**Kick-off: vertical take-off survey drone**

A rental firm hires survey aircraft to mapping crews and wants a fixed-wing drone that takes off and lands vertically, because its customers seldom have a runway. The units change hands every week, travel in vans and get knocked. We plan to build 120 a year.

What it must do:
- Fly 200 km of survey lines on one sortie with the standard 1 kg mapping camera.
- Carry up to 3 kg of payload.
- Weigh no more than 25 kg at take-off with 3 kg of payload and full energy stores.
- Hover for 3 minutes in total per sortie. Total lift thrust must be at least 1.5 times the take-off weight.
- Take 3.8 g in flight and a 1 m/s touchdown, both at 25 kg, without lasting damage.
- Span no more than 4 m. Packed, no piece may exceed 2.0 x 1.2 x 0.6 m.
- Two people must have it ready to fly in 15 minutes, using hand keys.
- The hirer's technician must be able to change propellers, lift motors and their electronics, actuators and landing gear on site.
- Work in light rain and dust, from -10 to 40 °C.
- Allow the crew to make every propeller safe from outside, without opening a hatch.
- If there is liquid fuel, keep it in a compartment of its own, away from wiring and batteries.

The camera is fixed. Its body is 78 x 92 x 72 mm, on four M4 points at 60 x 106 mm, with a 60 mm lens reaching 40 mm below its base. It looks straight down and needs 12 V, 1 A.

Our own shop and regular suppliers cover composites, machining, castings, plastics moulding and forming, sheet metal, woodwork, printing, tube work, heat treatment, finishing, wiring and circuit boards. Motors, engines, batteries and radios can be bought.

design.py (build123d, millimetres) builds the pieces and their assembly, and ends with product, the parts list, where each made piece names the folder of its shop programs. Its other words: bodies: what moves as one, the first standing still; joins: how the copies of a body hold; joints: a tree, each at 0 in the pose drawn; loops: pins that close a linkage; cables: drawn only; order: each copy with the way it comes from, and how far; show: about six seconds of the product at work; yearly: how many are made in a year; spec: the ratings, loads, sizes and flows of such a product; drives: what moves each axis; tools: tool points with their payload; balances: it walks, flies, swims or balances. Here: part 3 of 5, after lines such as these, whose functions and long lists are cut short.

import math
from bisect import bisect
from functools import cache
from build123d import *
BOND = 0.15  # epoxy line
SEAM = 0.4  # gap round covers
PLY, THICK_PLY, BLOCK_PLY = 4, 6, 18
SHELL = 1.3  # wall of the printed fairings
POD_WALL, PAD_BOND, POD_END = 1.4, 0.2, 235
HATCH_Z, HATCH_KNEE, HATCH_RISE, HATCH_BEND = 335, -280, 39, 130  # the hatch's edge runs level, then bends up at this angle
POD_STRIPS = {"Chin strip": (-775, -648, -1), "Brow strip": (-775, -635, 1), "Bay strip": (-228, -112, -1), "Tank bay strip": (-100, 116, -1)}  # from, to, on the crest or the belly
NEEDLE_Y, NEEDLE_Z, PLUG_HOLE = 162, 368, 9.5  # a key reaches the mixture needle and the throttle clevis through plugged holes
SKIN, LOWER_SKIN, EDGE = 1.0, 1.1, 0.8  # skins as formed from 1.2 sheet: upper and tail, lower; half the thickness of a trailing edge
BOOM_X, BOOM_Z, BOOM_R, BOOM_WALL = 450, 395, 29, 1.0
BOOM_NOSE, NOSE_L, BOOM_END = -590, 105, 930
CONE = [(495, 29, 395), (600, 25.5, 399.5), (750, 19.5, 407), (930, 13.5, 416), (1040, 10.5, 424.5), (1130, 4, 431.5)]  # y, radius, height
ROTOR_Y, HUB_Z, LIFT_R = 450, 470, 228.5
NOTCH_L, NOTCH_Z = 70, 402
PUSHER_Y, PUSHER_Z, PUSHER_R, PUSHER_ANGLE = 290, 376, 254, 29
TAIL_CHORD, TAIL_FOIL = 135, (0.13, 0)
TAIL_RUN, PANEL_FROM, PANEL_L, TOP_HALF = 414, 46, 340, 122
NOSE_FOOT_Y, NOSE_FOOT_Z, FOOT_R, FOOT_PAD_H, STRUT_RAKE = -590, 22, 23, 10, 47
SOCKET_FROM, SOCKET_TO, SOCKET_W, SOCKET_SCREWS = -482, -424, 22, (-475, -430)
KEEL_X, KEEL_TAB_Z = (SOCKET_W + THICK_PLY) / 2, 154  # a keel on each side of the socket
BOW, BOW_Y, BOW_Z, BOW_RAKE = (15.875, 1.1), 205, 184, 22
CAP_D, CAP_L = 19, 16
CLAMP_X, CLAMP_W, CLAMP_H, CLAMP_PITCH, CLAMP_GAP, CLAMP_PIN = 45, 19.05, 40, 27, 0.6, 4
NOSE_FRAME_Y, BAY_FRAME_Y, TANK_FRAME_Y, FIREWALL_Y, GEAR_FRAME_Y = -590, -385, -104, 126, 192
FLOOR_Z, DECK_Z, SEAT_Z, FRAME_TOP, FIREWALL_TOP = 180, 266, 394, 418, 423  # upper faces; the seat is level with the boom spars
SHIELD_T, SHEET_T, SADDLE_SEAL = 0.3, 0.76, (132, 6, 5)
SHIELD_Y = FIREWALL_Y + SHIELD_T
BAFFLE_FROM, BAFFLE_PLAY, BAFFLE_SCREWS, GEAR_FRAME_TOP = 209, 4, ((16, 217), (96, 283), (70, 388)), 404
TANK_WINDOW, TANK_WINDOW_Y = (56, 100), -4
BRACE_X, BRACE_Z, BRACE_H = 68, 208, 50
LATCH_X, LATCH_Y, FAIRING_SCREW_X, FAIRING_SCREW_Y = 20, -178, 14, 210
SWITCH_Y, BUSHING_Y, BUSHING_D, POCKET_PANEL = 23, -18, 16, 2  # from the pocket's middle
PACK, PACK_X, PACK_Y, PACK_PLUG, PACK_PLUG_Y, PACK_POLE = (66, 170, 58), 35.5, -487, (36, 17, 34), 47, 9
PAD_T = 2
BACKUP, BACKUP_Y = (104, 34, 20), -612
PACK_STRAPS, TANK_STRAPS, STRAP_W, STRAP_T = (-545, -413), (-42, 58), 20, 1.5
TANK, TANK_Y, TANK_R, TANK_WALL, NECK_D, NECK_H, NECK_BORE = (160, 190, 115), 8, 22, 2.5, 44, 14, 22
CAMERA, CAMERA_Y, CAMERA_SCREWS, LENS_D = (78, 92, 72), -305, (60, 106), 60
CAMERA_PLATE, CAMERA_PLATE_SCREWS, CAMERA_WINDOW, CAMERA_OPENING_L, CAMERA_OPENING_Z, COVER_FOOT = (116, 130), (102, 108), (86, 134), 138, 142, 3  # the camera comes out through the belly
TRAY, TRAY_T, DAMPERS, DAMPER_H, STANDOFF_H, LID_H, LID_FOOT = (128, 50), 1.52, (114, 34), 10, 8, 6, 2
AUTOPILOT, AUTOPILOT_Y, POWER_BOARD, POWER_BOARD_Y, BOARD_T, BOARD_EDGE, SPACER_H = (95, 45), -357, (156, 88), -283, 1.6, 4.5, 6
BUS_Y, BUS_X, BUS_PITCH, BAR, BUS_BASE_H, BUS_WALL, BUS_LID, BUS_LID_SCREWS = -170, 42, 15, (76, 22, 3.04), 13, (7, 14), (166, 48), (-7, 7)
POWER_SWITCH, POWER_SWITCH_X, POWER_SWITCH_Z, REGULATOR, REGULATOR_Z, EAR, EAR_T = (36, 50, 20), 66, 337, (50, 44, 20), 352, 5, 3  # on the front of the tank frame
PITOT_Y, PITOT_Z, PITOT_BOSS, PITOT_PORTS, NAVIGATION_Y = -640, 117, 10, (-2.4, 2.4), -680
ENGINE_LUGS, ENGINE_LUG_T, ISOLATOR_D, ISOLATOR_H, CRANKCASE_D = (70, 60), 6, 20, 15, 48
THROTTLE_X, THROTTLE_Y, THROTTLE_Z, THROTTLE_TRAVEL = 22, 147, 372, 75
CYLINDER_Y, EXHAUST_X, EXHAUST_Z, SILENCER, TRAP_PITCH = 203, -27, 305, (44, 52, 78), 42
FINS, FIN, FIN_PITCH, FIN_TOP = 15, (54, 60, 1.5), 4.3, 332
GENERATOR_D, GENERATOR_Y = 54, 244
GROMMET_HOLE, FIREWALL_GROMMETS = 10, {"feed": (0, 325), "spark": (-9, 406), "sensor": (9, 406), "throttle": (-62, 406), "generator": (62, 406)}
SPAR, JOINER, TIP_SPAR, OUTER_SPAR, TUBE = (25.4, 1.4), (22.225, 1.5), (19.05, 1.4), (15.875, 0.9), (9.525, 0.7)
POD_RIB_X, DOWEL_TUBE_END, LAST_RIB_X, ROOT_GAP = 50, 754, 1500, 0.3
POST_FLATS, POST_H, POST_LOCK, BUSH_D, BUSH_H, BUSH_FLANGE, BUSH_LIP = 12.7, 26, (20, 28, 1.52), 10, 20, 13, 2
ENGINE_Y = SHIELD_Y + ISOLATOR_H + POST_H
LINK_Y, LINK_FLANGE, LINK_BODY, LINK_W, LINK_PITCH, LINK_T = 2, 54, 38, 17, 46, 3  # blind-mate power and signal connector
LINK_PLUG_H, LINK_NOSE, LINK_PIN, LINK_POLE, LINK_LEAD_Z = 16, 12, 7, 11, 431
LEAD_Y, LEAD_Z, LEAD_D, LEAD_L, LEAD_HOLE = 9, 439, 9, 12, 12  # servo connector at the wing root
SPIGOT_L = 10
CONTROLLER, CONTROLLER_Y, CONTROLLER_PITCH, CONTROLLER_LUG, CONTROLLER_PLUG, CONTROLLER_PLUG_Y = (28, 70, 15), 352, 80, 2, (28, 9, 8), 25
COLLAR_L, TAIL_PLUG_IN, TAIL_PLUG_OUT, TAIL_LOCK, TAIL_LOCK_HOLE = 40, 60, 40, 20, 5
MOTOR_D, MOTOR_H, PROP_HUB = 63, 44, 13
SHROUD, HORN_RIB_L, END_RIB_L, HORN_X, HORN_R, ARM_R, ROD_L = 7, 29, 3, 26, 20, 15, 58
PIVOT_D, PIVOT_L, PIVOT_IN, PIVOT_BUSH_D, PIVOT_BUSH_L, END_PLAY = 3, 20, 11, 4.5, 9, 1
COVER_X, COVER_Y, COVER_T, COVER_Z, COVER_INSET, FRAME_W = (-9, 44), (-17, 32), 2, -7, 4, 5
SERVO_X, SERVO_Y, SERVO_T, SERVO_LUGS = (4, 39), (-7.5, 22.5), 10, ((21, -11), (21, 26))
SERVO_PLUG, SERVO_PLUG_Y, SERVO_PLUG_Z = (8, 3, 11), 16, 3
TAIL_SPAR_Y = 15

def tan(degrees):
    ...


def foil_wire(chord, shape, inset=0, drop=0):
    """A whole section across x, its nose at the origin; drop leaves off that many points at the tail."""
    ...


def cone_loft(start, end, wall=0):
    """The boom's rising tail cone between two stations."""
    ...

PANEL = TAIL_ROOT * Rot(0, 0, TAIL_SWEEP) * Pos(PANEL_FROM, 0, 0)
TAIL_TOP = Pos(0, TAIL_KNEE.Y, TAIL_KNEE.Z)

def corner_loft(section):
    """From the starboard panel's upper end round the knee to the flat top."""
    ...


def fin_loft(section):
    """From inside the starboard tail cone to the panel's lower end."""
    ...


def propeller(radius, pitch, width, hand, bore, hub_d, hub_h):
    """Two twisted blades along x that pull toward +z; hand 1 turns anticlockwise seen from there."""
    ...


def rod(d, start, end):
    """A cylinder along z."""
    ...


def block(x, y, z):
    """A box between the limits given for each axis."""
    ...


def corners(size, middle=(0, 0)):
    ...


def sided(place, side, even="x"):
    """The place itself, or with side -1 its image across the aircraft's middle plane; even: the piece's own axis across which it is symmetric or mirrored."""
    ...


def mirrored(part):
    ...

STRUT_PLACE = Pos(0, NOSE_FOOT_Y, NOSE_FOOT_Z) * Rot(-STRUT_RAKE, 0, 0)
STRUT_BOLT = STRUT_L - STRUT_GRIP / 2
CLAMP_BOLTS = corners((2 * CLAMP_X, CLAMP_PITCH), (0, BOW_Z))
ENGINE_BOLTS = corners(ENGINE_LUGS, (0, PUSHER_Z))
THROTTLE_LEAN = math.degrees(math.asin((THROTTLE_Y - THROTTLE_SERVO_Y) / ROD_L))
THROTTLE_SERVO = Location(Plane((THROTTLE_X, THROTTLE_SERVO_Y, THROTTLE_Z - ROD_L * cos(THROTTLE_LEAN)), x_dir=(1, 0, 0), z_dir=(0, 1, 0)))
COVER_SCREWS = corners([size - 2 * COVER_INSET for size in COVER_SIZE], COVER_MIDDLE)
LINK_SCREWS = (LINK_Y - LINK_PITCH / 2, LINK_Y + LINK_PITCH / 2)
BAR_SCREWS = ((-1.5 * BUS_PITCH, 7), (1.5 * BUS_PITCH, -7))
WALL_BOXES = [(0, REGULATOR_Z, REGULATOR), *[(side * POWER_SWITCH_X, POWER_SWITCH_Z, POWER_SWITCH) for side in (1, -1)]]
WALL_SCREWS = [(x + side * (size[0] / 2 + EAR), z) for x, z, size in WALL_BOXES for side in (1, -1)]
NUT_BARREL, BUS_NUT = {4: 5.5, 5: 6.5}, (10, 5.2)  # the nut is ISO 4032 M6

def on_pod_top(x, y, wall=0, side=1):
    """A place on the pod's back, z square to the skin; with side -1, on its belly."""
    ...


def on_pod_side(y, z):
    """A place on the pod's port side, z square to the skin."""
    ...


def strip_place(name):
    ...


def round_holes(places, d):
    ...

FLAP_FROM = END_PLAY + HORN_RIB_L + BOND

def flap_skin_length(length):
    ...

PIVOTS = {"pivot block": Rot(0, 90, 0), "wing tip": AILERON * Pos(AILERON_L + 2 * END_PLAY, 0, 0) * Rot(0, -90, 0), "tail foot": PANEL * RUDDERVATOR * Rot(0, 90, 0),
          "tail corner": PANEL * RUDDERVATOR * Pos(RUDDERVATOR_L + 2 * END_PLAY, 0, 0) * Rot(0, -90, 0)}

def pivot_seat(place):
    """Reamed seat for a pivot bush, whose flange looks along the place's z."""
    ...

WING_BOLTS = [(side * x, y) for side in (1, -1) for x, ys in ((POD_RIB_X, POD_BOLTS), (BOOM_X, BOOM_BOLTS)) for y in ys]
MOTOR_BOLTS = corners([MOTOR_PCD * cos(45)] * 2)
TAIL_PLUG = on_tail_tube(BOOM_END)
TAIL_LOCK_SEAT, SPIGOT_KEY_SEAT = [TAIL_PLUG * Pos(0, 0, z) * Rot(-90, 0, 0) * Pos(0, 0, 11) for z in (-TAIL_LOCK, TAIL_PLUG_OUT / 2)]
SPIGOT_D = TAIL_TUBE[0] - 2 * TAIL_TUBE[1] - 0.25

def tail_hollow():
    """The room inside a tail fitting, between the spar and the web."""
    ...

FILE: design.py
def tail_joint(place):
    """On the piece being built: a hollow spigot that enters the skins along the place's x, with a socket for the spar."""
    with Locations(place):
        add(Solid.extrude(Face(foil_wire(TAIL_CHORD, TAIL_FOIL, SKIN + BOND, 8)), (SPIGOT_L, 0, 0)))
        add(Solid.extrude(Face(tail_hollow()), (SPIGOT_L, 0, 0)), mode=Mode.SUBTRACT)
        with Locations(Pos(0, TAIL_SPAR_Y, 0) * Rot(0, 90, 0)):
            add(rod(TUBE[0] + 0.2, -8, SPIGOT_L), mode=Mode.SUBTRACT)


@cache
def make_starboard_tail_foot():
    plug = Pos(-BOOM_X, 0, 0) * TAIL_PLUG
    with BuildPart() as foot:
        with Locations((-BOOM_X, 0, 0)):
            add(cone_loft(BOOM_END + SEAM, CONE[-1][0]))
        add(fin_loft(foil_wire(TAIL_CHORD, TAIL_FOIL)))
        add(fin_loft(tail_hollow()), mode=Mode.SUBTRACT)
        tail_joint(PANEL * Pos(-BOND, 0, 0))
        pivot_seat(PIVOTS["tail foot"])
        with Locations(plug):
            add(rod(SPIGOT_D + 0.2, -5, TAIL_PLUG_OUT + 0.1), mode=Mode.SUBTRACT)
            add(rod(LEAD_D + 5, 0, 105), mode=Mode.SUBTRACT)  # servo lead
        with Locations(Pos(-BOOM_X, 0, 0) * SPIGOT_KEY_SEAT):
            Hole(3.2 / 2, 5)
            add(rod(6.2, 0, 5), mode=Mode.SUBTRACT)
    return foot.part


def make_port_tail_foot():
    return mirrored(make_starboard_tail_foot())


@cache
def make_starboard_tail_corner():
    with BuildPart() as corner:
        add(corner_loft(foil_wire(TAIL_CHORD, TAIL_FOIL)))
        add(corner_loft(tail_hollow()), mode=Mode.SUBTRACT)
        tail_joint(PANEL * Pos(PANEL_L + BOND, 0, 0) * Rot(0, 180, 0))
        tail_joint(TAIL_TOP * Pos(-TOP_HALF - BOND, 0, 0))
        pivot_seat(PIVOTS["tail corner"])
    return corner.part


def make_port_tail_corner():
    return mirrored(make_starboard_tail_corner())


# ---------------------------------------------------------------- bought units

def make_lift_motor_stator():  # base on z = 0, four M4 on a circle of 44
    with BuildPart() as stator:
        add(rod(54, 0, 6.5))
        with PolarLocations(20, 4):
            Hole(5)
        add(rod(22, 0, 39))  # bearing tube
        add(rod(50, 8.5, 38))  # windings
        add(rod(54, 12, 35))  # teeth
        with PolarLocations(22, 12):
            add(block((-6, 6), (-1, 1), (8, 40)), mode=Mode.SUBTRACT)
        Hole(10.2 / 2)
        with Locations(*MOTOR_BOLTS):
            Hole(2, 6.5)
    return stator.part


PROP_SEAT = HUB_Z - PROP_HUB / 2 - NOTCH_Z
STUD_L = 30


def make_lift_motor_bell():
    with BuildPart() as bell:
        with BuildSketch(Plane.XZ):
            Polygon((0, 1), (5, 1), (5, 40), (27.4, 40), (27.4, 7.5), (MOTOR_D / 2, 7.5), (MOTOR_D / 2, MOTOR_H - 4), (MOTOR_D / 2 - 5, MOTOR_H), (16, MOTOR_H + 1), (16, MOTOR_H + 4),
                    (10, MOTOR_H + 5), (10, PROP_SEAT - 3), (13, PROP_SEAT - 3), (13, PROP_SEAT), (4, PROP_SEAT), (4, PROP_SEAT + STUD_L), (0, PROP_SEAT + STUD_L), align=None)
        revolve(axis=Axis.Z)
        with PolarLocations(21.5, 8):
            add(rod(9, 39, 50), mode=Mode.SUBTRACT)  # air holes
    return bell.part


def make_clockwise_propeller():  # 18 x 6.5 inch
    return propeller(LIFT_R, 165, 46, -1, 8.1, 28, PROP_HUB)


def make_anticlockwise_propeller():
    return propeller(LIFT_R, 165, 46, 1, 8.1, 28, PROP_HUB)


PUSHER_HUB = 18


def make_pusher_propeller():  # 20 x 8 inch
    return propeller(PUSHER_R, 203, 44, -1, 10.1, 40, PUSHER_HUB)


CONTROLLER_SOCKETS = [Rot(0, 0, turn) * Pos(0, CONTROLLER_PLUG_Y, CONTROLLER[2]) for turn in (0, 180)]


def keyed_nose(width, depth, length, grip=0):
    """The part of a plug that enters its socket, down from z = 0."""
    with BuildPart() as nose:
        with BuildSketch():
            Trapezoid(width, depth, 80)
            fillet(vertices(), depth / 6)
            if grip:
                offset(amount=-grip)
        extrude(amount=-length)
    return nose.part


def make_controller_plug():  # its leads leave toward +y
    with BuildPart() as plug:
        add(housing(CONTROLLER_PLUG, 1.5))
        add(keyed_nose(24, 7, 8))
    return plug.part


def make_speed_controller():
    width, length, height = CONTROLLER
    with BuildPart() as case:
        add(block((-width / 2, width / 2), (-length / 2, length / 2), (0, height)))
        with GridLocations(4.4, 0, 6, 1):
            add(block((-1.2, 1.2), (7 - CONTROLLER_PLUG_Y, CONTROLLER_PLUG_Y - 7), (height - 4, height)), mode=Mode.SUBTRACT)  # fins
        with Locations(CONTROLLER_SOCKETS):
            add(keyed_nose(24, 7, 8.5, 0.02), mode=Mode.SUBTRACT)
        with BuildSketch():
            SlotOverall(CONTROLLER_PITCH + 9, 9, rotation=90)
            round_holes([(0, end * CONTROLLER_PITCH / 2) for end in (1, -1)], 3.2)
        extrude(amount=CONTROLLER_LUG)
    return case.part


CRANK = Pos(0, 0, PUSHER_Z) * Rot(-90, 0, 0)  # z is the aircraft's y
DRIVER_Y = PUSHER_Y - PUSHER_HUB / 2
SILENCER_BOLTS = (CYLINDER_Y - 16, CYLINDER_Y + 16)


def make_engine_crankcase():  # with its inverted cylinder and spark plug
    with BuildPart() as engine:
        with BuildSketch(Plane(CRANK * Pos(0, 0, ENGINE_Y))):
            for x, y in corners(ENGINE_LUGS)[:2]:
                SlotCenterToCenter(2 * math.hypot(x, y), 12, rotation=math.degrees(math.atan2(y, x)))
            round_holes(corners(ENGINE_LUGS), 5.3)
        extrude(amount=ENGINE_LUG_T)
        with Locations(CRANK):
            add(rod(CRANKCASE_D, ENGINE_Y, CYLINDER_Y + 22))
            add(rod(34, CYLINDER_Y, DRIVER_Y - 13))
        with Locations((0, CYLINDER_Y, PUSHER_Z)):
            add(rod(40, -104, 0))
            add(rod(14, -122, -100))
            add(rod(18, -140, -120))  # plug cap
        with BuildSketch(*[Plane((0, CYLINDER_Y, FIN_TOP - k * FIN_PITCH)) for k in range(FINS)]):
            RectangleRounded(*FIN[:2], 14)  # cooling fins
        extrude(amount=FIN[2] / 2, both=True)
        add(block((EXHAUST_X, -15), (SILENCER_BOLTS[0] - 6, SILENCER_BOLTS[1] + 6), (EXHAUST_Z - 9, EXHAUST_Z + 9)))
        with Locations([Pos(EXHAUST_X, y, EXHAUST_Z) * Rot(0, -90, 0) for y in SILENCER_BOLTS]):
            Hole(2.5, 9)
        with Locations(CRANK):
            add(rod(12.2, CYLINDER_Y - 10, DRIVER_Y), mode=Mode.SUBTRACT)
    return engine.part


def make_engine_crankshaft():  # with the propeller driver and its M10 stud
    with BuildPart() as shaft:
        with Locations(CRANK):
            add(rod(12, CYLINDER_Y - 9, DRIVER_Y))
            add(rod(40, DRIVER_Y - 12, DRIVER_Y))
            add(rod(10, DRIVER_Y, DRIVER_Y + PUSHER_HUB + 17))
    return shaft.part


def make_generator_stator():  # on the crankcase's nose
    with BuildPart() as stator:
        with Locations(CRANK):
            add(sleeve(34, GENERATOR_D - 7, GENERATOR_Y, DRIVER_Y - 15))
    return stator.part


def make_generator_rotor():  # a cup of magnets on the propeller driver
    with BuildPart() as rotor:
        with Locations(CRANK):
            add(sleeve(GENERATOR_D - 6, GENERATOR_D, GENERATOR_Y + 2, DRIVER_Y - 9))
            add(sleeve(40, GENERATOR_D, DRIVER_Y - 12, DRIVER_Y - 9))
    return rotor.part


THROTTLE = Pos(THROTTLE_X, THROTTLE_Y, THROTTLE_Z)


def make_carburettor():
    with BuildPart() as body:
        add(block((-16, 16), (THROTTLE_Y - 6, ENGINE_Y), (THROTTLE_Z - 15, THROTTLE_Z + 17)))
        fillet(body.edges().filter_by(Axis.Y), 4)
        with Locations(Pos(0, THROTTLE_Y - 6, THROTTLE_Z) * Rot(90, 0, 0)):
            add(rod(28, 0, 9))  # gauze air filter and flame trap, which breathes all round
        with Locations(Pos(-16, NEEDLE_Y, NEEDLE_Z) * Rot(0, -90, 0)):
            add(rod(5, 0, 8))  # mixture needle
        with Locations(THROTTLE * Rot(0, 90, 0)):
            Hole(4.1 / 2, 60)
    return body.part


def lever(hub):
    """A flat arm about x that points down, ARM_R long."""
    with BuildPart() as arm:
        with BuildSketch(Plane.YZ):
            Circle(hub / 2)
            Polygon((-hub / 2, 0), (-2.6, -ARM_R), (2.6, -ARM_R), (hub / 2, 0), align=None)
            with Locations((0, -ARM_R)):
                Circle(2.6)
                Circle(2.1 / 2, mode=Mode.SUBTRACT)
        extrude(amount=1, both=True)
    return arm.part


def make_throttle_lever():
    with BuildPart() as throttle:
        add(lever(7))
        with Locations(Rot(0, -90, 0)):
            add(rod(4, 0, THROTTLE_X + 16))
    return throttle.part


def make_silencer():
    width, length, height = SILENCER
    outer, top = EXHAUST_X - width, EXHAUST_Z + 16
    with BuildPart() as box:
        add(block((outer, EXHAUST_X - 4), (CYLINDER_Y - length / 2, CYLINDER_Y + length / 2), (top - height, top)))
        fillet(box.edges().filter_by(Axis.X), 8)
        add(block((EXHAUST_X - 4, EXHAUST_X), (SILENCER_BOLTS[0] - 6, SILENCER_BOLTS[1] + 6), (EXHAUST_Z - 9, EXHAUST_Z + 9)))
        with Locations(Pos(outer + 20, CYLINDER_Y + length / 2, top - height + 16) * Rot(-90, 0, 0)):
            add(sleeve(12, 14, 0, 24))  # tail pipe, out through the pod's open end
        with Locations([Pos(outer, y, EXHAUST_Z) * Rot(0, -90, 0) for y in SILENCER_BOLTS]):
            CounterBoreHole(5.3 / 2, 9.5 / 2, width - 8, width)
    return box.part


SERVO_SOCKETS = [Pos(SERVO_X[0], SERVO_PLUG_Y, side * SERVO_PLUG_Z) * Rot(0, -90, 0) * Rot(0, 0, side * 90) for side in (1, -1)]  # the case lies either way up


def make_servo_plug():
    width, depth, length = SERVO_PLUG
    with BuildPart() as plug:
        Box(width, depth, length - 5, align=(Align.CENTER, Align.CENTER, Align.MIN))
        add(keyed_nose(width - 1, depth - 0.6, 5))
    return plug.part


def make_servo_case():  # 30 x 10 x 35, lying flat; the output's axis is x
    with BuildPart() as case:
        add(block(SERVO_X, SERVO_Y, (-SERVO_T / 2, SERVO_T / 2)))
        fillet(case.edges().filter_by(Axis.X), 1)
        with BuildSketch():
            with Locations((SERVO_LUGS[0][0], sum(SERVO_Y) / 2)):
                SlotOverall(SERVO_LUGS[1][1] - SERVO_LUGS[0][1] + 6, 6, rotation=90)
            round_holes(SERVO_LUGS, 2.3)
        extrude(amount=0.75, both=True)
        with Locations(Rot(0, 90, 0)):
            add(rod(5.1, 0, SERVO_X[0] + 5), mode=Mode.SUBTRACT)
        with Locations(SERVO_SOCKETS):
            add(keyed_nose(SERVO_PLUG[0] - 1, SERVO_PLUG[1] - 0.6, 5.5, 0.02), mode=Mode.SUBTRACT)
    return case.part


def make_servo_output():  # 25-tooth spline with its arm
    with BuildPart() as output:
        add(lever(8))
        with Locations(Rot(0, 90, 0)):
            add(rod(8, 0, SERVO_X[0] - 0.5))
            add(rod(5, 0, SERVO_X[0] + 4.5))
            add(rod(4.5, -2.2, 0))
    return output.part


CLEVIS_THREAD = (9, 17)


def make_clevis():  # pin on x, M3 shank along y
    with BuildPart() as fork:
        with BuildSketch(Plane.YZ):
            with Locations((3.5, 0)):
                SlotOverall(12.6, 5.6)
        extrude(amount=3, both=True)
        with Locations(Rot(-90, 0, 0)):
            add(rod(5, CLEVIS_THREAD[0] - 1, CLEVIS_THREAD[1]))
            add(rod(3, *CLEVIS_THREAD), mode=Mode.SUBTRACT)
        add(block((-1.2, 1.2), (-4, 7.5), (-4, 4)), mode=Mode.SUBTRACT)
        with Locations(Rot(0, 90, 0)):
            Hole(1)
            add(rod(2.1, 0, 4), mode=Mode.SUBTRACT)
    return fork.part


def make_pivot_bush():
    with BuildPart() as bush:
        add(rod(PIVOT_BUSH_D, 0.75 - PIVOT_BUSH_L, 0))
        chamfer(bush.edges().sort_by(Axis.Z)[0], 0.3)
        add(rod(7.5, 0, 0.75))
        Hole(PIVOT_D / 2 + 0.02)
    return bush.part


def link_nose(play=0):
    with BuildSketch() as nose:
        RectangleRounded(LINK_W - 4 + play, LINK_BODY - 4 + play, 2)
        with Locations(((LINK_W + play) / 2 - 2, 0)):
            Circle(2, mode=Mode.SUBTRACT)  # keyed
    return nose.sketch


def make_link_socket():  # the signal contacts lie between the two power pins
    with BuildPart() as socket:
        with BuildSketch():
            RectangleRounded(LINK_W, LINK_BODY, 2)
        extrude(amount=POST_H)
        with BuildSketch():
            RectangleRounded(LINK_W, LINK_FLANGE, 2)
            round_holes([(0, y - LINK_Y) for y in LINK_SCREWS], 3.2)
        extrude(amount=LINK_T)
        with BuildSketch(Plane.XY.offset(POST_H)):
            add(link_nose(0.4))
        extrude(amount=-LINK_NOSE - 1, mode=Mode.SUBTRACT)
        with GridLocations(0, 2 * LINK_POLE, 1, 2):
            add(rod(LINK_PIN, LINK_T, POST_H - 1))
    return socket.part


def make_link_plug():
    with BuildPart() as plug:
        add(block((-LINK_W / 2, LINK_W / 2), (-LINK_BODY / 2, LINK_BODY / 2), (0.2, LINK_PLUG_H)))
        fillet(plug.edges().filter_by(Axis.X).group_by(Axis.Z)[-1], 3.5)
        with BuildSketch(Plane.XY.offset(0.2)):
            add(link_nose())
        extrude(amount=-LINK_NOSE)
        chamfer(plug.faces().sort_by(Axis.Z)[0].edges(), 0.8)  # finds its socket
        with GridLocations(0, 2 * LINK_POLE, 1, 2):
            add(rod(LINK_PIN + 0.1, -LINK_NOSE, 0), mode=Mode.SUBTRACT)
    return plug.part


def flatted(d, start, end):
    """A round nose that a flat keys."""
    with BuildPart() as nose:
        add(rod(d, start, end))
        split(bisect_by=Plane.XZ.offset(1 - d / 2))
    return nose.part


def make_lead_socket():  # its face is z = 0
    with BuildPart() as socket:
        add(rod(LEAD_D, -LEAD_L, 0))
        add(flatted(5.96, -7, 0), mode=Mode.SUBTRACT)
    return socket.part


def make_lead_plug():
    with BuildPart() as plug:
        add(rod(LEAD_D, 0, LEAD_L))
        add(flatted(6, -6, 0))
        chamfer(plug.faces().sort_by(Axis.Z)[0].edges(), 0.5)
    return plug.part


def housing(size, radius=2):
    """A closed unit standing on z = 0."""
    with BuildPart() as case:
        Box(*size, align=(Align.CENTER, Align.CENTER, Align.MIN))
        fillet(case.edges().filter_by(Axis.Y), radius)
    return case.part


RADIO, RECEIVER, AIRSPEED, IGNITION, CURRENT_SENSOR, FUSE_HOLDER = (44, 28, 12), (30, 20, 9), (22, 24, 10), (44, 56, 20), (36, 14, 30), (12, 20, 26)
PACK_SOCKET = Pos(0, PACK_PLUG_Y, PACK[2] - 10)


def make_lift_battery():
    with BuildPart() as pack:
        add(housing(PACK, 4))
        add(make_battery_plug(0.02).moved(PACK_SOCKET), mode=Mode.SUBTRACT)
    return pack.part


def make_backup_battery():
    return housing(BACKUP)


def make_data_radio():
    return housing(RADIO)


def make_pilot_receiver():
    return housing(RECEIVER)


def make_airspeed_sensor():
    return housing(AIRSPEED)


def make_ignition_unit():
    return housing(IGNITION, 3)

def make_fuse_holder():
    return housing(FUSE_HOLDER)


def eared_box(size):
    """A potted unit with a screw ear at each side."""
    with BuildPart() as case:
        add(housing(size))
        with BuildSketch():
            RectangleRounded(size[0] + 4 * EAR, 2 * EAR + 2, 3)
            round_holes([(side * (size[0] / 2 + EAR), 0) for side in (1, -1)], 3.2)
        extrude(amount=EAR_T)
    return case.part


def make_power_switch():
    return eared_box(POWER_SWITCH)


def make_generator_regulator():
    return eared_box(REGULATOR)


def make_battery_plug(grip=0):
    with BuildPart() as plug:
        with BuildSketch():
            Trapezoid(*PACK_PLUG[:2], 80)  # keyed
            fillet(vertices(), 1.5)
            if grip:
                offset(amount=-grip)
        extrude(amount=PACK_PLUG[2])
    return plug.part


SENSOR_EYE = 19.4


def make_current_sensor():  # the plus leads of both packs pass through its window
    with BuildPart() as sensor:
        add(housing(CURRENT_SENSOR))
        with BuildSketch(Plane.XZ):
            with Locations((0, SENSOR_EYE)):
                SlotCenterToCenter(BUS_PITCH, 9)
        extrude(amount=CURRENT_SENSOR[1], both=True, mode=Mode.SUBTRACT)
    return sensor.part


def make_navigation_unit():
    with BuildPart() as puck:
        add(rod(46, 0, 15))
        fillet(puck.edges().sort_by(Axis.Z)[-1], 5)
    return puck.part


def make_mapping_camera():  # looks down through the belly
    with BuildPart() as camera:
        add(housing(CAMERA, 5))
        with BuildSketch():
            RectangleRounded(CAMERA[0], CAMERA_SCREWS[1] + 14, 5)
            round_holes(corners(CAMERA_SCREWS), 4.5)
        extrude(amount=3)
        add(rod(LENS_D, -40, 0))
        add(rod(LENS_D - 10, -40, -37), mode=Mode.SUBTRACT)
    return camera.part


def make_pitot_probe():  # its flange lies on z = 0; the static line is a second bore in the same tube
    drop = FLOOR_Z - PLY - PITOT_Z
    with BuildPart() as probe:
        with BuildLine(Plane.YZ):
            FilletPolyline((0, 0), (0, -drop), (-48, -drop), radius=9)
        with BuildSketch():
            Circle(3)
            Circle(1, mode=Mode.SUBTRACT)
        sweep()
        add(rod(20, -2, 0))
        add(rod(PITOT_BOSS, 0, 10))
        with Locations(*[(0, y) for y in PITOT_PORTS]):
            add(rod(2, 2, 10), mode=Mode.SUBTRACT)
    return probe.part


STOPPER_PIPES = {"feed": (0, 7), "fill": (-6, -3.5), "vent": (6, -3.5)}


def make_tank_stopper():  # the feed pipe draws from the tank's floor through a hose and a weighted filter
    floor = TANK_WALL + 2 - TANK[2] - NECK_H
    with BuildPart() as stopper:
        add(rod(NECK_BORE + 3, -10, 0))  # its screw swells it inside the neck
        chamfer(stopper.edges().sort_by(Axis.Z)[0], 2)
        add(rod(NECK_BORE + 9, 0, 4))
        add(rod(5, floor, 0))
        add(rod(14, floor, floor + 20))
        with Locations(*STOPPER_PIPES.values()):
            add(rod(4, 0, 12))
            add(rod(2.4, -10, 12), mode=Mode.SUBTRACT)
        add(rod(5.5, 4, 6.4))  # head of the clamp screw
    return stopper.part


def make_bubble_trap():  # with a felt filter; its foot lies on z = 0
    with BuildPart() as trap:
        with Locations(Pos(0, 0, 17) * Rot(90, 0, 0)):
            Cylinder(16, 46)
            fillet(trap.edges().filter_by(GeomType.CIRCLE), 4)
        with BuildSketch():
            SlotOverall(TRAP_PITCH + 10, 16)
            round_holes([(side * TRAP_PITCH / 2, 0) for side in (1, -1)], 4.4)
        extrude(amount=2)
    return trap.part


def panel_bushing(socket):
    """A flange on z = 0 and an M16 x 1 thread behind it."""
    with BuildPart() as body:
        add(rod(21, 0, 3))
        add(rod(BUSHING_D, -20, 0))
        add(socket, mode=Mode.SUBTRACT)
    return body.part


def make_arming_socket():
    return panel_bushing(flatted(11.96, -12, 3))


def make_arming_plug():
    with BuildPart() as plug:
        add(flatted(12, -10, 3))
        add(rod(16, 3, 12))
        add(block((-8, 8), (-2, 2), (12, 19)))
    return plug.part


def make_filler_valve():
    return panel_bushing(rod(6, -12, 3))


def thin_nut(d, flats, height):
    with BuildPart() as nut:
        with BuildSketch():
            RegularPolygon(flats / 2, 6, major_radius=False)
            Circle(d / 2, mode=Mode.SUBTRACT)
        extrude(amount=height)
    return nut.part


def make_panel_nut():
    return thin_nut(BUSHING_D, 19, 4)


def make_switch_nut():
    return thin_nut(TOGGLE_D, 8, 2)


def make_bus_nut():
    return thin_nut(6, *BUS_NUT)


TOGGLE_D, TOGGLE_BUSH, TOGGLE_PIVOT, TOGGLE_CASE, TOGGLE_TAG, TOGGLE_TILT = 6, 9, 7, (13, 8, 10), 4, 7


def make_switch_body():
    length, width, depth = TOGGLE_CASE
    with BuildPart() as body:
        add(block((-length / 2, length / 2), (-width / 2, width / 2), (-depth, 0)))
        add(rod(TOGGLE_D, 0, TOGGLE_BUSH))
        chamfer(body.edges().sort_by(Axis.Z)[-1], 0.4)
        add(rod(4.4, TOGGLE_PIVOT - 2.4, TOGGLE_BUSH), mode=Mode.SUBTRACT)
        with GridLocations(4.7, 0, 2, 1):
            add(block((-0.4, 0.4), (-1, 1), (-depth - TOGGLE_TAG, -depth)))
    return body.part


def make_switch_lever():  # about its pivot
    with BuildPart() as toggle:
        Sphere(2.15)
        Cone(1, 1.5, 11, align=(Align.CENTER, Align.CENTER, Align.MIN))
    return toggle.part


def strap(points):
    """A closed band round these corners; x across, y up."""
    with BuildPart() as band:
        with BuildSketch():
            Polygon(*points, align=None)
            offset(amount=STRAP_T)
            Polygon(*points, align=None, mode=Mode.SUBTRACT)
        extrude(amount=STRAP_W / 2, both=True)
    return band.part


def make_battery_pad():
    with BuildPart() as pad:
        with BuildSketch():
            RectangleRounded(*PACK[:2], 4)
        extrude(amount=PAD_T)
    return pad.part


def make_battery_strap():
    return strap([(-PACK[0] / 2, -THICK_PLY), (PACK[0] / 2, -THICK_PLY), (PACK[0] / 2, PAD_T + PACK[2]), (-PACK[0] / 2, PAD_T + PACK[2])])


def make_backup_strap():
    return strap([(-BACKUP[0] / 2, -PLY), (BACKUP[0] / 2, -PLY), (BACKUP[0] / 2, BACKUP[2]), (-BACKUP[0] / 2, BACKUP[2])])


def make_tank_strap():
    half, cut = TANK[0] / 2, TANK_R * (1 - tan(22.5))
    return strap([(-half, -PLY), (half, -PLY), (half, TANK[2] - cut), (half - cut, TANK[2]), (cut - half, TANK[2]), (-half, TANK[2] - cut)])


def buffer(d, height, stud):
    with BuildPart() as mount:
        add(rod(d, 0, height))
        add(rod(stud, -10, height + 10))
    return mount.part


def make_engine_isolator():
    return buffer(ISOLATOR_D, ISOLATOR_H, 5)


def make_tray_damper():
    return buffer(10, DAMPER_H, 4)


def make_camera_damper():
    return buffer(10, DAMPER_H, 4)


def make_foot_pad():
    with BuildPart() as pad:
        add(rod(2 * FOOT_R - 2, 0, FOOT_PAD_H))
        fillet(pad.edges().sort_by(Axis.Z)[0], 4)
    return pad.part


def make_saddle_seal():  # the wing squeezes it by a third
    with BuildPart() as seal:
        Box(*SADDLE_SEAL, align=(Align.CENTER, Align.CENTER, Align.MIN))
    return seal.part


def make_blanking_plug():  # its flange lies on z = 0
    with BuildPart() as plug:
        add(rod(PLUG_HOLE + 2.5, 0, 0.6))
        add(rod(PLUG_HOLE + 0.5, -2.6, 0))
        chamfer(plug.edges().sort_by(Axis.Z)[0], 0.6)
    return plug.part


def make_leg_cap():
    with BuildPart() as cap:
        Sphere(CAP_D / 2, arc_size2=0, align=(Align.CENTER, Align.CENTER, Align.MAX))
        add(rod(CAP_D, 0, CAP_L))
        add(rod(BOW[0] - 0.5, 0, CAP_L), mode=Mode.SUBTRACT)  # stretched over the tube
    return cap.part


LUG_HOLE = 6.4  # hole in the palm
LUG_B = 11  # palm width
LUG_T = 2.0  # palm thickness
LUG_L = 26  # length overall
LUG_TUBE = 6.8  # tube diameter
LUG_INNER = 4.8  # tube bore
LUG_BARREL = 9  # tube length for the crimp
LUG_FLAT = 7.2  # flat palm from the hole toward the tube


def make_ring_terminal():
    end = LUG_L - LUG_B / 2
    with BuildPart() as lug:
        with BuildSketch():
            Circle(LUG_B / 2)
            Rectangle(LUG_FLAT + 0.1, LUG_B, align=(Align.MIN, Align.CENTER))
            Circle(LUG_HOLE / 2, mode=Mode.SUBTRACT)
        extrude(amount=LUG_T)
        with BuildSketch(Plane.YZ.offset(LUG_FLAT)):  # the flat palm opens into the tube
            with Locations((0, LUG_T / 2)):
                RectangleRounded(LUG_B, LUG_T, 0.2 * LUG_T)
        with BuildSketch(Plane.YZ.offset(end - LUG_BARREL)):
            with Locations((0, LUG_TUBE / 2)):
                RectangleRounded(LUG_TUBE, LUG_TUBE, LUG_TUBE / 2 - 0.02)  # as good as round
        loft()
        with BuildSketch(Plane.YZ.offset(end - LUG_BARREL)):
            with Locations((0, LUG_TUBE / 2)):
                Circle(LUG_TUBE / 2)
        extrude(amount=LUG_BARREL)
        with BuildSketch(Plane.YZ.offset(end)):
            with Locations((0, LUG_TUBE / 2)):
                Circle(LUG_INNER / 2)
        extrude(amount=-LUG_BARREL, mode=Mode.SUBTRACT)
        with Locations((end - LUG_BARREL + 1.3, 0, LUG_TUBE)):
            Cylinder(0.8, LUG_TUBE, mode=Mode.SUBTRACT)  # to see that the wire is home
    return lug.part


GROMMET_LIP = 2


def make_spar_grommet():  # its cone snaps in behind the spar's wall, which reaches down from z = 0
    with BuildPart() as ring:
        add(rod(GROMMET_HOLE + 2 * GROMMET_LIP, 0, GROMMET_LIP))
        fillet(ring.edges().filter_by(GeomType.CIRCLE), 0.4 * GROMMET_LIP)
        add(rod(GROMMET_HOLE, -JOINER[1], 0))
        with Locations((0, 0, -JOINER[1] - GROMMET_LIP / 2)):
            Cone(GROMMET_HOLE / 2 - 0.5, GROMMET_HOLE / 2 + 0.5, GROMMET_LIP)
        Hole(7 / 2)
    return ring.part


def make_frame_grommet():  # one flange, on z = 0; bonded into the plywood
    with BuildPart() as ring:
        add(rod(GROMMET_HOLE + 2 * GROMMET_LIP, 0, GROMMET_LIP))
        add(rod(GROMMET_HOLE - 0.1, -THICK_PLY - GROMMET_LIP, 0))
        fillet(ring.edges().sort_by(Axis.Z)[0], 0.4 * GROMMET_LIP)
        Hole(6 / 2)
    return ring.part


PIN_L = 24  # length
PIN_WALL = 0.8  # wall thickness
PIN_CHAMFER = 0.75  # length of the tapered ends
PIN_SLOT = 0.48  # slot width, fitted


def make_spring_pin():
    with BuildPart() as pin:
        with Locations((0, 0, -PIN_L / 2)):
            Cylinder(CLAMP_PIN / 2, PIN_L)
            chamfer(pin.edges().filter_by(GeomType.CIRCLE), PIN_CHAMFER, 0.5 * PIN_WALL)
            Cylinder(CLAMP_PIN / 2 - PIN_WALL, PIN_L, mode=Mode.SUBTRACT)
        with Locations((0, -CLAMP_PIN / 2, -PIN_L / 2)):
            Box(PIN_SLOT, CLAMP_PIN, PIN_L, mode=Mode.SUBTRACT)
    return pin.part


# ---------------------------------------------------------------- standard parts

HEADS = {"ISO4762": {2: (3.8, 2, 1.5), 4: (7, 4, 3), 5: (8.5, 5, 4)}, "ISO7380": {3: (5.7, 1.65, 2), 4: (7.6, 2.2, 2.5), 5: (9.5, 2.75, 3), 6: (10.5, 3.3, 4)},
         "ISO10642": {4: (9, 2.48, 2.5)}, "TAPPING": {2.2: (4.2, 1.8, 0), 2.9: (5.5, 2.4, 0)}}  # diameter, height, key
LOCK_NUTS = {4: (7, 3.2, 5), 8: (13, 6.8, 9.2), 10: (16, 8.4, 11.4)}  # across flats, hexagon, height
WASHERS, LARGE_WASHER_T, SPRING_WASHER_T = {4: (4.3, 9, 0.8), 8: (8.4, 16, 1.6), 10: (10.5, 20, 2)}, 1, 1.5


def make_screw(standard, d, length):
    head, high, key = HEADS[standard][d]
    top = 0 if standard == "ISO10642" else high
    crown = {"ISO4762": [(d / 2, 0), (head / 2, 0), (head / 2, 0.9 * high), (0.45 * head, high)], "ISO10642": [(d / 2, -high), (head / 2, 0)]}
    tip = (0.2 * d, 0.8 * d) if standard == "TAPPING" else (0.38 * d, 0.12 * d)
    with BuildPart() as screw:
        with BuildSketch(Plane.XZ):
            with BuildLine():
                shank = [(0, top), (0, -length), (tip[0], -length), (d / 2, tip[1] - length)]
                if standard in crown:
                    Polyline(*shank, *crown[standard], close=True)
                else:
                    Polyline((0.3 * head, high), *shank, (d / 2, 0), (head / 2, 0), (head / 2, 0.2 * high))
                    RadiusArc((head / 2, 0.2 * high), (0.3 * head, high), -0.6 * head)
            make_face()
        revolve(axis=Axis.Z)
        with BuildSketch(Plane.XY.offset(top)):
            if key:
                RegularPolygon(key / 2, 6, major_radius=False)
            else:
                with PolarLocations(0, 2, angular_range=180):
                    Rectangle(0.5 * head, 0.12 * head)
        extrude(amount=-0.6 * high, mode=Mode.SUBTRACT)
    return screw.part


def make_lock_nut(d):
    flats, hexagon, high = LOCK_NUTS[d]
    with BuildPart() as nut:
        with BuildSketch():
            RegularPolygon(flats / 2, 6, major_radius=False)
        extrude(amount=hexagon)
        add(rod(0.93 * flats, 0, high))
        Hole(d / 2)
    return nut.part


def make_jam_nut():
    with BuildPart() as nut:
        with BuildSketch():
            RegularPolygon(5.5 / 2, 6, major_radius=False)
        extrude(amount=1.5)
        Hole(3 / 2)
    return nut.part


def sleeve(bore, outside, start, end):
    with BuildPart() as ring:
        add(rod(outside, start, end))
        add(rod(bore, start, end), mode=Mode.SUBTRACT)
    return ring.part


def make_washer(d):
    return sleeve(*WASHERS[d][:2], 0, WASHERS[d][2])


def make_large_washer():  # spreads a screw's pull over the plywood
    return sleeve(5.3, 15, 0, LARGE_WASHER_T)


def make_spring_washer():  # pressed flat
    return sleeve(6.4, 14, 0, SPRING_WASHER_T)


def make_board_spacer():
    return sleeve(3.2, 6, 0, SPACER_H)


def make_insert(d, length):
    return sleeve(d, d + 1, -length, 0)


def make_standoff():
    return sleeve(3, 4.2, 0, STANDOFF_H)


def make_panel_insert(d, length):  # its flange lies on z = 0, its barrel goes into the plywood
    with BuildPart() as nut:
        add(rod(3 * d - 1, 0, 1))
        add(rod(NUT_BARREL[d], -length, 0))
        Hole(d / 2)
    return nut.part


def make_pin(d, start, end):
    with BuildPart() as pin:
        add(rod(d, start, end))
        chamfer(pin.edges().filter_by(GeomType.CIRCLE), d / 10)
    return pin.part


# ---------------------------------------------------------------- assembly, in the order of the work

# Screws in metal threads go in with thread-locking compound, a heat-proof one on the engine; only the clevis screws list it, as glue
# Each lead is tied down along its run and sleeved where it passes an edge; the hoses are wired onto their pipes
PLACES, BODIES, JOINS, JOINTS, LOOPS, DRIVES = {}, {"airframe": []}, [], [], [], []
SIDES = {1: "Port", -1: "Starboard"}
HANDS = {1: "Right-hand", -1: "Left-hand"}
PORT, AFT, UP = Vector(1, 0, 0), Vector(0, 1, 0), Vector(0, 0, 1)
HERE, OVER, ALONG_X = Pos(), Rot(0, 180, 0), Rot(0, 90, 0)
FACING_FORWARD, FACING_AFT, SIDEWAYS = Rot(90, 0, 0), Rot(-90, 0, 0), Location(Plane.YZ)


def numbers(vector):
    return [round(value, 4) for value in vector]


def way(place, *steps):
    """A move given along the place's own axes."""
    return (place * Pos(*steps)).position - place.position


def across(vector, side):
    return Vector(side * vector.X, vector.Y, vector.Z)


def put(piece, place, body=None, **joins):
    """Sets down one more copy of a piece, joined to others as the keywords say, and names it."""
    PLACES.setdefault(piece, []).append(place)
    copy = f"{piece}-{len(PLACES[piece])}"
    if body:
        BODIES.setdefault(body, []).append(copy)
    JOINS.extend([copy, other, kind] for kind, others in joins.items() for other in others)
    return copy


def placed(shape, piece):
    return [place * shape for place in PLACES[piece]]


class Bench:
    """A sub-assembly and its steps. Moves are given from a piece's place outward."""

    def __init__(self, name):
        self.name, self.steps = name, []

    def bring(self, copies, *moves, **how):
        if len(moves) == 1:
            how.update({"from": numbers(moves[0].normalized()), "travel": round(moves[0].length)})
        elif moves:
            how["path"] = [numbers(move) for move in moves]
        self.steps.append({"put": copies, **how})
        return copies

    def fit(self, piece, place, *moves, body=None, **joins):
        return self.bring([put(piece, place, body, **joins)], *moves)[0]

    def seat(self, piece, place, travel=50, body=None, **joins):
        """Screws, nuts, inserts and the like come in along their own axis."""
        return self.fit(piece, place, way(place, 0, 0, travel), body=body, **joins)

    def take(self, other, *moves):
        self.steps.append({"group": other.name, "steps": other.steps})
        self.bring([f"@{other.name}"], *moves)


def hinge(name, on, at, axis, travel=None):
    JOINTS.append({"name": name, "type": "hinge", "on": on, "moves": name, "at": numbers(at), "axis": numbers(axis), **({"range": [-travel, travel]} if travel else {})})


def drive(joint, by, rated, peak, speed):
    DRIVES.append({"joint": joint, "by": by, "rated": rated, "peak": peak, "speed": speed})


def servo_unit(name, place, image, turn=0):
    """A servo screwed to its cover; with image -1, the mirror image of the place."""
    unit = Bench(f"{name} servo unit")
    unit.fit(f"{HANDS[image]} servo cover", sided(place, image))
    unit.servo = unit.bring([put("Servo case", sided(place, image, "z")), put("Servo output", sided(place * Rot(turn, 0, 0), image, "y"), f"{name} servo")], across(way(place, 0, 0, 40), image))
    for x, y in SERVO_LUGS:
        unit.seat("Tapping screw 2.2", sided(place * Pos(x, y, 0.75), image))
    unit.seat("Servo plug", sided(place, image, "z") * SERVO_SOCKETS[image < 0], 20, press=unit.servo[:1])
    hinge(f"{name} servo", "airframe", across(place.position, image), across(place.x_axis.direction, image))
    return unit


def push_rod(bench, name, start, end, axis, move):
    """Two clevises on a threaded rod, from a servo's arm to the lever that it works; gives back the step that pins it to the servo."""
    link, body, run = Bench(f"{name} rod"), f"{name} rod", end - start
    first = Location(Plane(start, x_dir=axis, z_dir=axis.cross(run)))
    second = first * Pos(0, run.length, 0) * Rot(180, 0, 0)
    forks = [link.fit("Clevis", first, body=body)]
    link.seat("Threaded rod", first * Pos(0, (run.length + PUSH_ROD_L) / 2, 0) * FACING_AFT, 20, body)
    for fork in (first, second):
        link.fit("Jam nut", fork * Pos(0, CLEVIS_THREAD[1], 0) * Rot(-90, 0, 0), run.normalized() * PUSH_ROD_L, body=body)
    forks.append(link.fit("Clevis", second, run.normalized() * 20, body=body))
    bench.take(link, move)
    bench.seat("Cap screw M2x6", second * Pos(3, 0, 0) * ALONG_X, 30, body, glue=forks[1:])
    hinge(body, f"{name} servo", start, axis)
    LOOPS.append({"between": [body, name], "at": numbers(end), "axis": numbers(axis)})
    return lambda where: where.seat("Cap screw M2x6", first * Pos(3, 0, 0) * ALONG_X, 30, body, glue=forks[:1])


def control_surface(name, kind, line, length, image):
    """An aileron or ruddervator on its hinge line."""
    flap, along, up = Bench(name), across(line.x_axis.direction, image), across(line.z_axis.direction, image)
    root, tip = line * Pos(END_PLAY, 0, 0), line * Pos(END_PLAY + length, 0, 0) * OVER
    tube = flap.fit(f"{kind} tube", sided(line * Pos(FLAP_FROM, 0, 0) * ALONG_X, image), body=name)
    ribs = [flap.fit(f"{HANDS[image]} horn rib", sided(root, image), along * -30, body=name, glue=[tube]), flap.fit("End rib", sided(tip, image, "z"), along * 30, body=name, glue=[tube])]
    middle = line * Pos(FLAP_FROM + flap_skin_length(length) / 2, 0, 0)
    upper = flap.fit(f"{kind} skin", sided(middle, image), up * 30, body=name, glue=[tube, *ribs])
    flap.fit(f"{kind} skin", sided(middle * OVER, image), up * -30, body=name, glue=[tube, upper, *ribs])
    for rib, end in zip(ribs, (root, tip)):
        flap.seat("Pivot pin", sided(end * Pos(PIVOT_IN, 0, 0) * Rot(0, -90, 0), image, "y"), 30, name, glue=[rib])
    return flap


def hang_servo(bench, name, line, servo, image, travel):
    """Screws a servo unit into its frame and links it to the horn."""
    unit, along, down = servo_unit(name, servo, image), across(line.x_axis.direction, image), across(way(servo, 0, 0, -50), image)
    bench.take(unit, down)
    for x, y in COVER_SCREWS:
        bench.seat("Tapping screw 2.2", sided(servo * Pos(x, y, COVER_Z) * OVER, image))
    hinge(name, "airframe", across((line * Pos(HORN_X, 0, 0)).position, image), along * image, travel)
    pin = push_rod(bench, name, across((servo * Pos(0, 0, -ARM_R)).position, image), across((line * Pos(HORN_X, 0, -HORN_R)).position, image), along, down)
    pin(bench)
    drive(name, unit.servo, 0.7, 2.1, 300)


def frame_place(rear, thick):
    return Pos(0, rear - thick / 2, 0) * FACING_FORWARD


def level(top, thick):
    return Pos(0, 0, top - thick / 2)


def link_socket(bench, x):
    bench.seat("Link socket", Pos(x, LINK_Y, SEAT_Z))
    for y in LINK_SCREWS:
        bench.seat("Tapping screw 2.9", Pos(x, y, SEAT_Z + LINK_T))


def post(bench, x, y, seat):
    bench.seat("Post", Pos(x, y, SEAT_Z))
    bench.seat("Post lock", Pos(x, y, SEAT_Z + POST_LOCK[2] / 2), glue=[seat])


def bus(frame, deck):
    """Each lug is clamped to its bar by screw, spring washer and nut alone."""
    frame.seat("Bus base", Pos(0, BUS_Y, DECK_Z), 160, glue=[deck])
    for x in BUS_SCREWS:
        frame.seat("Nut M6", Pos(x, BUS_Y, DECK_Z + BUS_BASE_H - BUS_NUT[1]) * Rot(0, 0, 90), 150)
    for side in SIDES:
        frame.fit("Bus bar", sided(Pos(BUS_X, BUS_Y, BAR_TOP - BAR[2] / 2), side, "z"), UP * 150)
        for x, y in BAR_SCREWS:
            frame.seat("Tapping screw 2.9", Pos(side * (BUS_X + x), BUS_Y + y, BAR_TOP), 150)
    for x in BUS_SCREWS:
        frame.seat("Ring terminal", Pos(x, BUS_Y, BAR_TOP) * Rot(0, 0, 90 if abs(x) > BUS_X else -90), 150)  # the two for the power board have thinner barrels
        frame.seat("Spring washer M6", Pos(x, BUS_Y, BAR_TOP + LUG_T), 150)
        frame.seat("Button screw M6x16", Pos(x, BUS_Y, BAR_TOP + LUG_T + SPRING_WASHER_T), 150)
    frame.seat("Bus lid", Pos(0, BUS_Y, DECK_Z + BUS_BASE_H + BUS_WALL[1]), 150)
    for y in BUS_LID_SCREWS:
        frame.seat("Tapping screw 2.9", Pos(0, BUS_Y + y, DECK_Z + BUS_BASE_H + BUS_WALL[1] + SHELL), 150)


def pod_frame():
    """The plywood skeleton, slotted together from the firewall, with all that the skins close round."""
    frame, slot_in = Bench("pod frame"), AFT * -40
    firewall = frame.fit("Firewall", frame_place(FIREWALL_Y, THICK_PLY))
    for x, z in ENGINE_BOLTS:
        frame.seat("Panel insert M5", Pos(x, FIREWALL_Y - THICK_PLY, z) * FACING_FORWARD, glue=[firewall])
    frame.fit("Fire shield", frame_place(SHIELD_Y, SHIELD_T), -slot_in, glue=[firewall])
    for x, z in FIREWALL_GROMMETS.values():
        frame.seat("Frame grommet", Pos(x, SHIELD_Y, z) * FACING_AFT, glue=[firewall])
    braces = [frame.fit("Gear brace", Pos(side * BRACE_X, (SHIELD_Y + GEAR_FRAME_Y - THICK_PLY) / 2, BRACE_Z) * SIDEWAYS, -slot_in, glue=[firewall]) for side in SIDES]
    gear = Bench("gear frame")
    gear_frame = gear.fit("Gear frame", frame_place(GEAR_FRAME_Y, THICK_PLY), glue=braces)
    for x, z in CLAMP_BOLTS:
        gear.seat("Panel insert M5", Pos(x, GEAR_FRAME_Y - THICK_PLY, z) * FACING_FORWARD, glue=[gear_frame])
    frame.take(gear, -slot_in)

    tank_floor = frame.fit("Tank floor", level(FLOOR_Z, PLY), slot_in, glue=[firewall])
    tank = frame.seat("Fuel tank", Pos(0, TANK_Y, FLOOR_Z + TANK[2] / 2), 260)
    frame.seat("Tank stopper", Pos(0, TANK_Y, FLOOR_Z + TANK[2] + NECK_H), 260, press=[tank])
    frame.bring([put("Tank strap", Pos(0, y, FLOOR_Z) * FACING_FORWARD, tie=[tank, tank_floor]) for y in TANK_STRAPS], in_place="wound")  # all straps close by hook and loop
    seat = Bench("wing seat")
    wing_deck = seat.fit("Wing deck", level(SEAT_Z, THICK_PLY), glue=[firewall])
    for x, y in WING_BOLTS:
        if abs(x) == POD_RIB_X:
            post(seat, x, y, wing_deck)
            seat.seat("Large washer", Pos(x, y, SEAT_Z - THICK_PLY) * OVER)
            seat.seat("Cap screw M5x16", Pos(x, y, SEAT_Z - THICK_PLY - LARGE_WASHER_T) * OVER)
    for side in SIDES:
        link_socket(seat, side * POD_RIB_X)
    seat.seat("Ignition unit", IGNITION_AT, glue=[wing_deck])  # this and the other small boxes sit on adhesive foam tape, and peel off
    frame.take(seat, AFT * -20, UP * 80)
    lid = Bench("tank lid")
    lid.fit("Tank lid", Pos(0, TANK_WINDOW_Y, SEAT_Z + SHEET_T / 2))
    lid.seat("Bubble trap", TRAP_AT)
    for side in SIDES:
        lid.seat("Button screw M4x12", Pos(side * TRAP_PITCH / 2, TANK_WINDOW_Y, SEAT_Z + SHEET_T))
        lid.seat("Lock nut M4", Pos(side * TRAP_PITCH / 2, TANK_WINDOW_Y, SEAT_Z - 2) * OVER)
    frame.take(lid, UP * 60)
    for x, y in corners(TANK_WINDOW, (0, TANK_WINDOW_Y)):
        frame.seat("Tapping screw 2.2", Pos(x, y, SEAT_Z + SHEET_T))
    tank_frame = frame.fit("Tank frame", frame_place(TANK_FRAME_Y, PLY), slot_in, glue=[tank_floor, wing_deck])
    for x, z, size in WALL_BOXES:
        frame.seat("Generator regulator" if size == REGULATOR else "Power switch", Pos(x, TANK_FRAME_Y - PLY, z) * FACING_FORWARD)
    for x, z in WALL_SCREWS:
        frame.seat("Tapping screw 2.9", Pos(x, TANK_FRAME_Y - PLY - EAR_T, z) * FACING_FORWARD)

    decks = []
    for piece, top, holes, face in (("Payload shelf", FLOOR_Z, corners(CAMERA_PLATE_SCREWS, (0, CAMERA_Y)), HERE), ("Avionics deck", DECK_Z, corners(DAMPERS, (0, AUTOPILOT_Y)), Pos(0, 0, -PLY) * OVER)):
        deck = Bench(piece.lower())
        decks.append(deck.fit(piece, level(top, PLY), glue=[tank_frame]))
        for x, y in holes:
            deck.seat("Panel insert M4", Pos(x, y, top) * face, glue=decks[-1:])
        frame.take(deck, slot_in)
    bus(frame, decks[1])
    bay_frame = frame.fit("Bay frame", frame_place(BAY_FRAME_Y, PLY), slot_in, glue=decks)

    nose_leg = Bench("nose leg")
    floor = nose_leg.fit("Battery floor", level(FLOOR_Z, THICK_PLY), glue=[bay_frame])
    socket = nose_leg.fit("Strut socket", HERE, UP * -30)
    for y in SOCKET_SCREWS:
        nose_leg.seat("Countersunk screw M4x16", Pos(0, y, FLOOR_Z))
    strut = nose_leg.fit("Nose strut", STRUT_PLACE, way(STRUT_PLACE, 0, 0, -60))
    keels = [nose_leg.fit("Keel", Pos(side * KEEL_X, 0, 0) * SIDEWAYS, UP * -60, glue=[floor, socket, bay_frame]) for side in SIDES]
    for side, piece in ((1, "Cap screw M4x45"), (-1, "Lock nut M4")):
        face = STRUT_PLACE * Pos(side * (KEEL_X + THICK_PLY / 2), 0, STRUT_BOLT) * Rot(0, side * 90, 0)
        nose_leg.seat("Washer M4", face, 80)
        nose_leg.seat(piece, face * Pos(0, 0, WASHERS[4][2]), 100)
    foot = nose_leg.fit("Nose foot", Pos(0, NOSE_FOOT_Y, FOOT_PAD_H), way(STRUT_PLACE, 0, 0, -50), glue=[strut])
    nose_leg.fit("Foot pad", Pos(0, NOSE_FOOT_Y, 0), UP * -20, glue=[foot])
    frame.take(nose_leg, slot_in)
    nose_frame = frame.fit("Nose frame", frame_place(NOSE_FRAME_Y, PLY), slot_in, glue=[floor, *keels])
    shelf = frame.fit("Nose shelf", level(FLOOR_Z, PLY), slot_in, glue=[nose_frame])
    frame.fit("Pitot probe", Pos(0, PITOT_Y, FLOOR_Z - PLY), UP * -40, glue=[shelf])
    frame.seat("Navigation unit", Pos(0, NAVIGATION_Y, FLOOR_Z), glue=[shelf])
    frame.seat("Airspeed sensor", AIRSPEED_AT, glue=[shelf])
    sill = frame.seat("Hatch sill", level(HATCH_Z, PLY), 100, glue=[nose_frame, bay_frame, tank_frame])
    frame.ribs, frame.deck, frame.floor, frame.shelf = [nose_frame, bay_frame, tank_frame, firewall, gear_frame, sill, wing_deck], decks[1], floor, shelf
    frame.keels, frame.firewall = dict(zip(SIDES, keels)), firewall
    return frame


def screw_pad(piece, x, y, shells):
    pad = Bench(piece.lower())
    pad.holder = pad.fit(piece, HERE, glue=shells)
    for side in SIDES:
        pad.seat("Heat-set insert M4", on_pod_top(side * x, y, POD_WALL + PAD_BOND), press=[pad.holder])  # pressed in hot
    return pad


def pod_side_unit(side, joined):
    """A pod half with its air duct and its pocket: arming socket, main switch and joining strips to port, filler and ignition switch to starboard."""
    half, inward = Bench(f"{SIDES[side].lower()} pod side"), PORT * side * -60
    half.shell = half.fit(f"{SIDES[side]} pod half", HERE, glue=joined)
    half.fit(f"{SIDES[side]} air duct", HERE, inward, glue=[half.shell])
    half.fit(f"{SIDES[side]} side pocket", HERE, inward, glue=[half.shell])
    if side > 0:
        half.bushing = half.seat("Arming socket", BUSHING_AT)
        half.seat("Panel nut", BUSHING_AT * Pos(0, 0, -POCKET_PANEL) * OVER)
        half.strips = [half.fit(piece, strip_place(piece), UP * -8 * up, inward, glue=[half.shell]) for piece, (_, _, up) in POD_STRIPS.items()]
        pad = screw_pad("Fairing block", FAIRING_SCREW_X, FAIRING_SCREW_Y, [half.shell])
        half.take(pad, UP * -8, inward)
        half.strips.append(pad.holder)
    else:
        half.seat("Filler valve", FILLER_AT, glue=[half.shell])  # bedded in sealant
        half.seat("Panel nut", FILLER_AT * Pos(0, 0, -POD_WALL - PAD_BOND) * OVER)
    half.seat("Blanking plug", sided(on_pod_side(NEEDLE_Y, NEEDLE_Z), side), press=[half.shell])
    name, place = "main switch" if side > 0 else "ignition switch", sided(SWITCH_AT, side, "y")
    pivot = place * Pos(0, 0, TOGGLE_PIVOT)
    switch = half.bring([put("Switch body", place), put("Switch lever", pivot * Rot(0, -TOGGLE_TILT, 0), name)], inward)
    half.seat("Switch nut", place * Pos(0, 0, POCKET_PANEL))
    hinge(name, "airframe", pivot.position, place.y_axis.direction)
    JOINTS[-1].update({"range": [0, 2 * TOGGLE_TILT], "holds_by": switch})
    return half


def engine_bay(pod):
    """Throttle servo, engine, silencer and baffles, from the rear."""
    unit = servo_unit("throttle", THROTTLE_SERVO, 1, 180 - THROTTLE_LEAN)
    pod.take(unit, AFT * 130)
    for x, y in COVER_SCREWS:
        pod.seat("Tapping screw 2.2", THROTTLE_SERVO * Pos(x, y, COVER_Z + COVER_T), 130)
    for x, z in ENGINE_BOLTS:
        pod.seat("Engine isolator", Pos(x, SHIELD_Y, z) * FACING_AFT, 130)
        pod.seat("Post", Pos(x, SHIELD_Y + ISOLATOR_H, z) * FACING_AFT, 130)
    engine, lever_at = Bench("engine"), THROTTLE * Rot(90 - THROTTLE_LEAN, 0, 0)
    parts = engine.bring([put("Engine crankcase", HERE), put("Engine crankshaft", HERE, "pusher"), put("Carburettor", HERE), put("Throttle lever", lever_at, "throttle"),
                          put("Generator stator", HERE), put("Generator rotor", HERE, "pusher")])
    engine.fit("Silencer", HERE, PORT * -50)
    for y in SILENCER_BOLTS:
        engine.seat("Cap screw M5x16", Pos(EXHAUST_X - 8, y, EXHAUST_Z) * Rot(0, -90, 0), 70)
    arm = way(lever_at, 0, 0, -ARM_R)
    pin = push_rod(engine, "throttle", THROTTLE_SERVO.position + arm, THROTTLE.position + arm, PORT, THROTTLE_SERVO.position - THROTTLE.position)
    pod.take(engine, AFT * 130)
    pin(pod)
    for x, z in ENGINE_BOLTS:
        pod.seat("Cap screw M5x16", Pos(x, ENGINE_Y + ENGINE_LUG_T, z) * FACING_AFT, 130)
    for side, name in SIDES.items():
        pod.fit(f"{name} baffle", frame_place(GEAR_FRAME_Y + SHEET_T, SHEET_T), AFT * 130)
        for x, z in BAFFLE_SCREWS:
            pod.seat("Tapping screw 2.2", Pos(side * x, GEAR_FRAME_Y + SHEET_T, z) * FACING_AFT, 130)
    hinge("throttle", "airframe", THROTTLE.position, PORT, THROTTLE_TRAVEL / 2)
    drive("throttle", unit.servo, 0.4, 1.6, 400)
    hinge("pusher", "airframe", CRANK.position, AFT)
    drive("pusher", parts[:2], 2.5, 3, 8500 * 6)
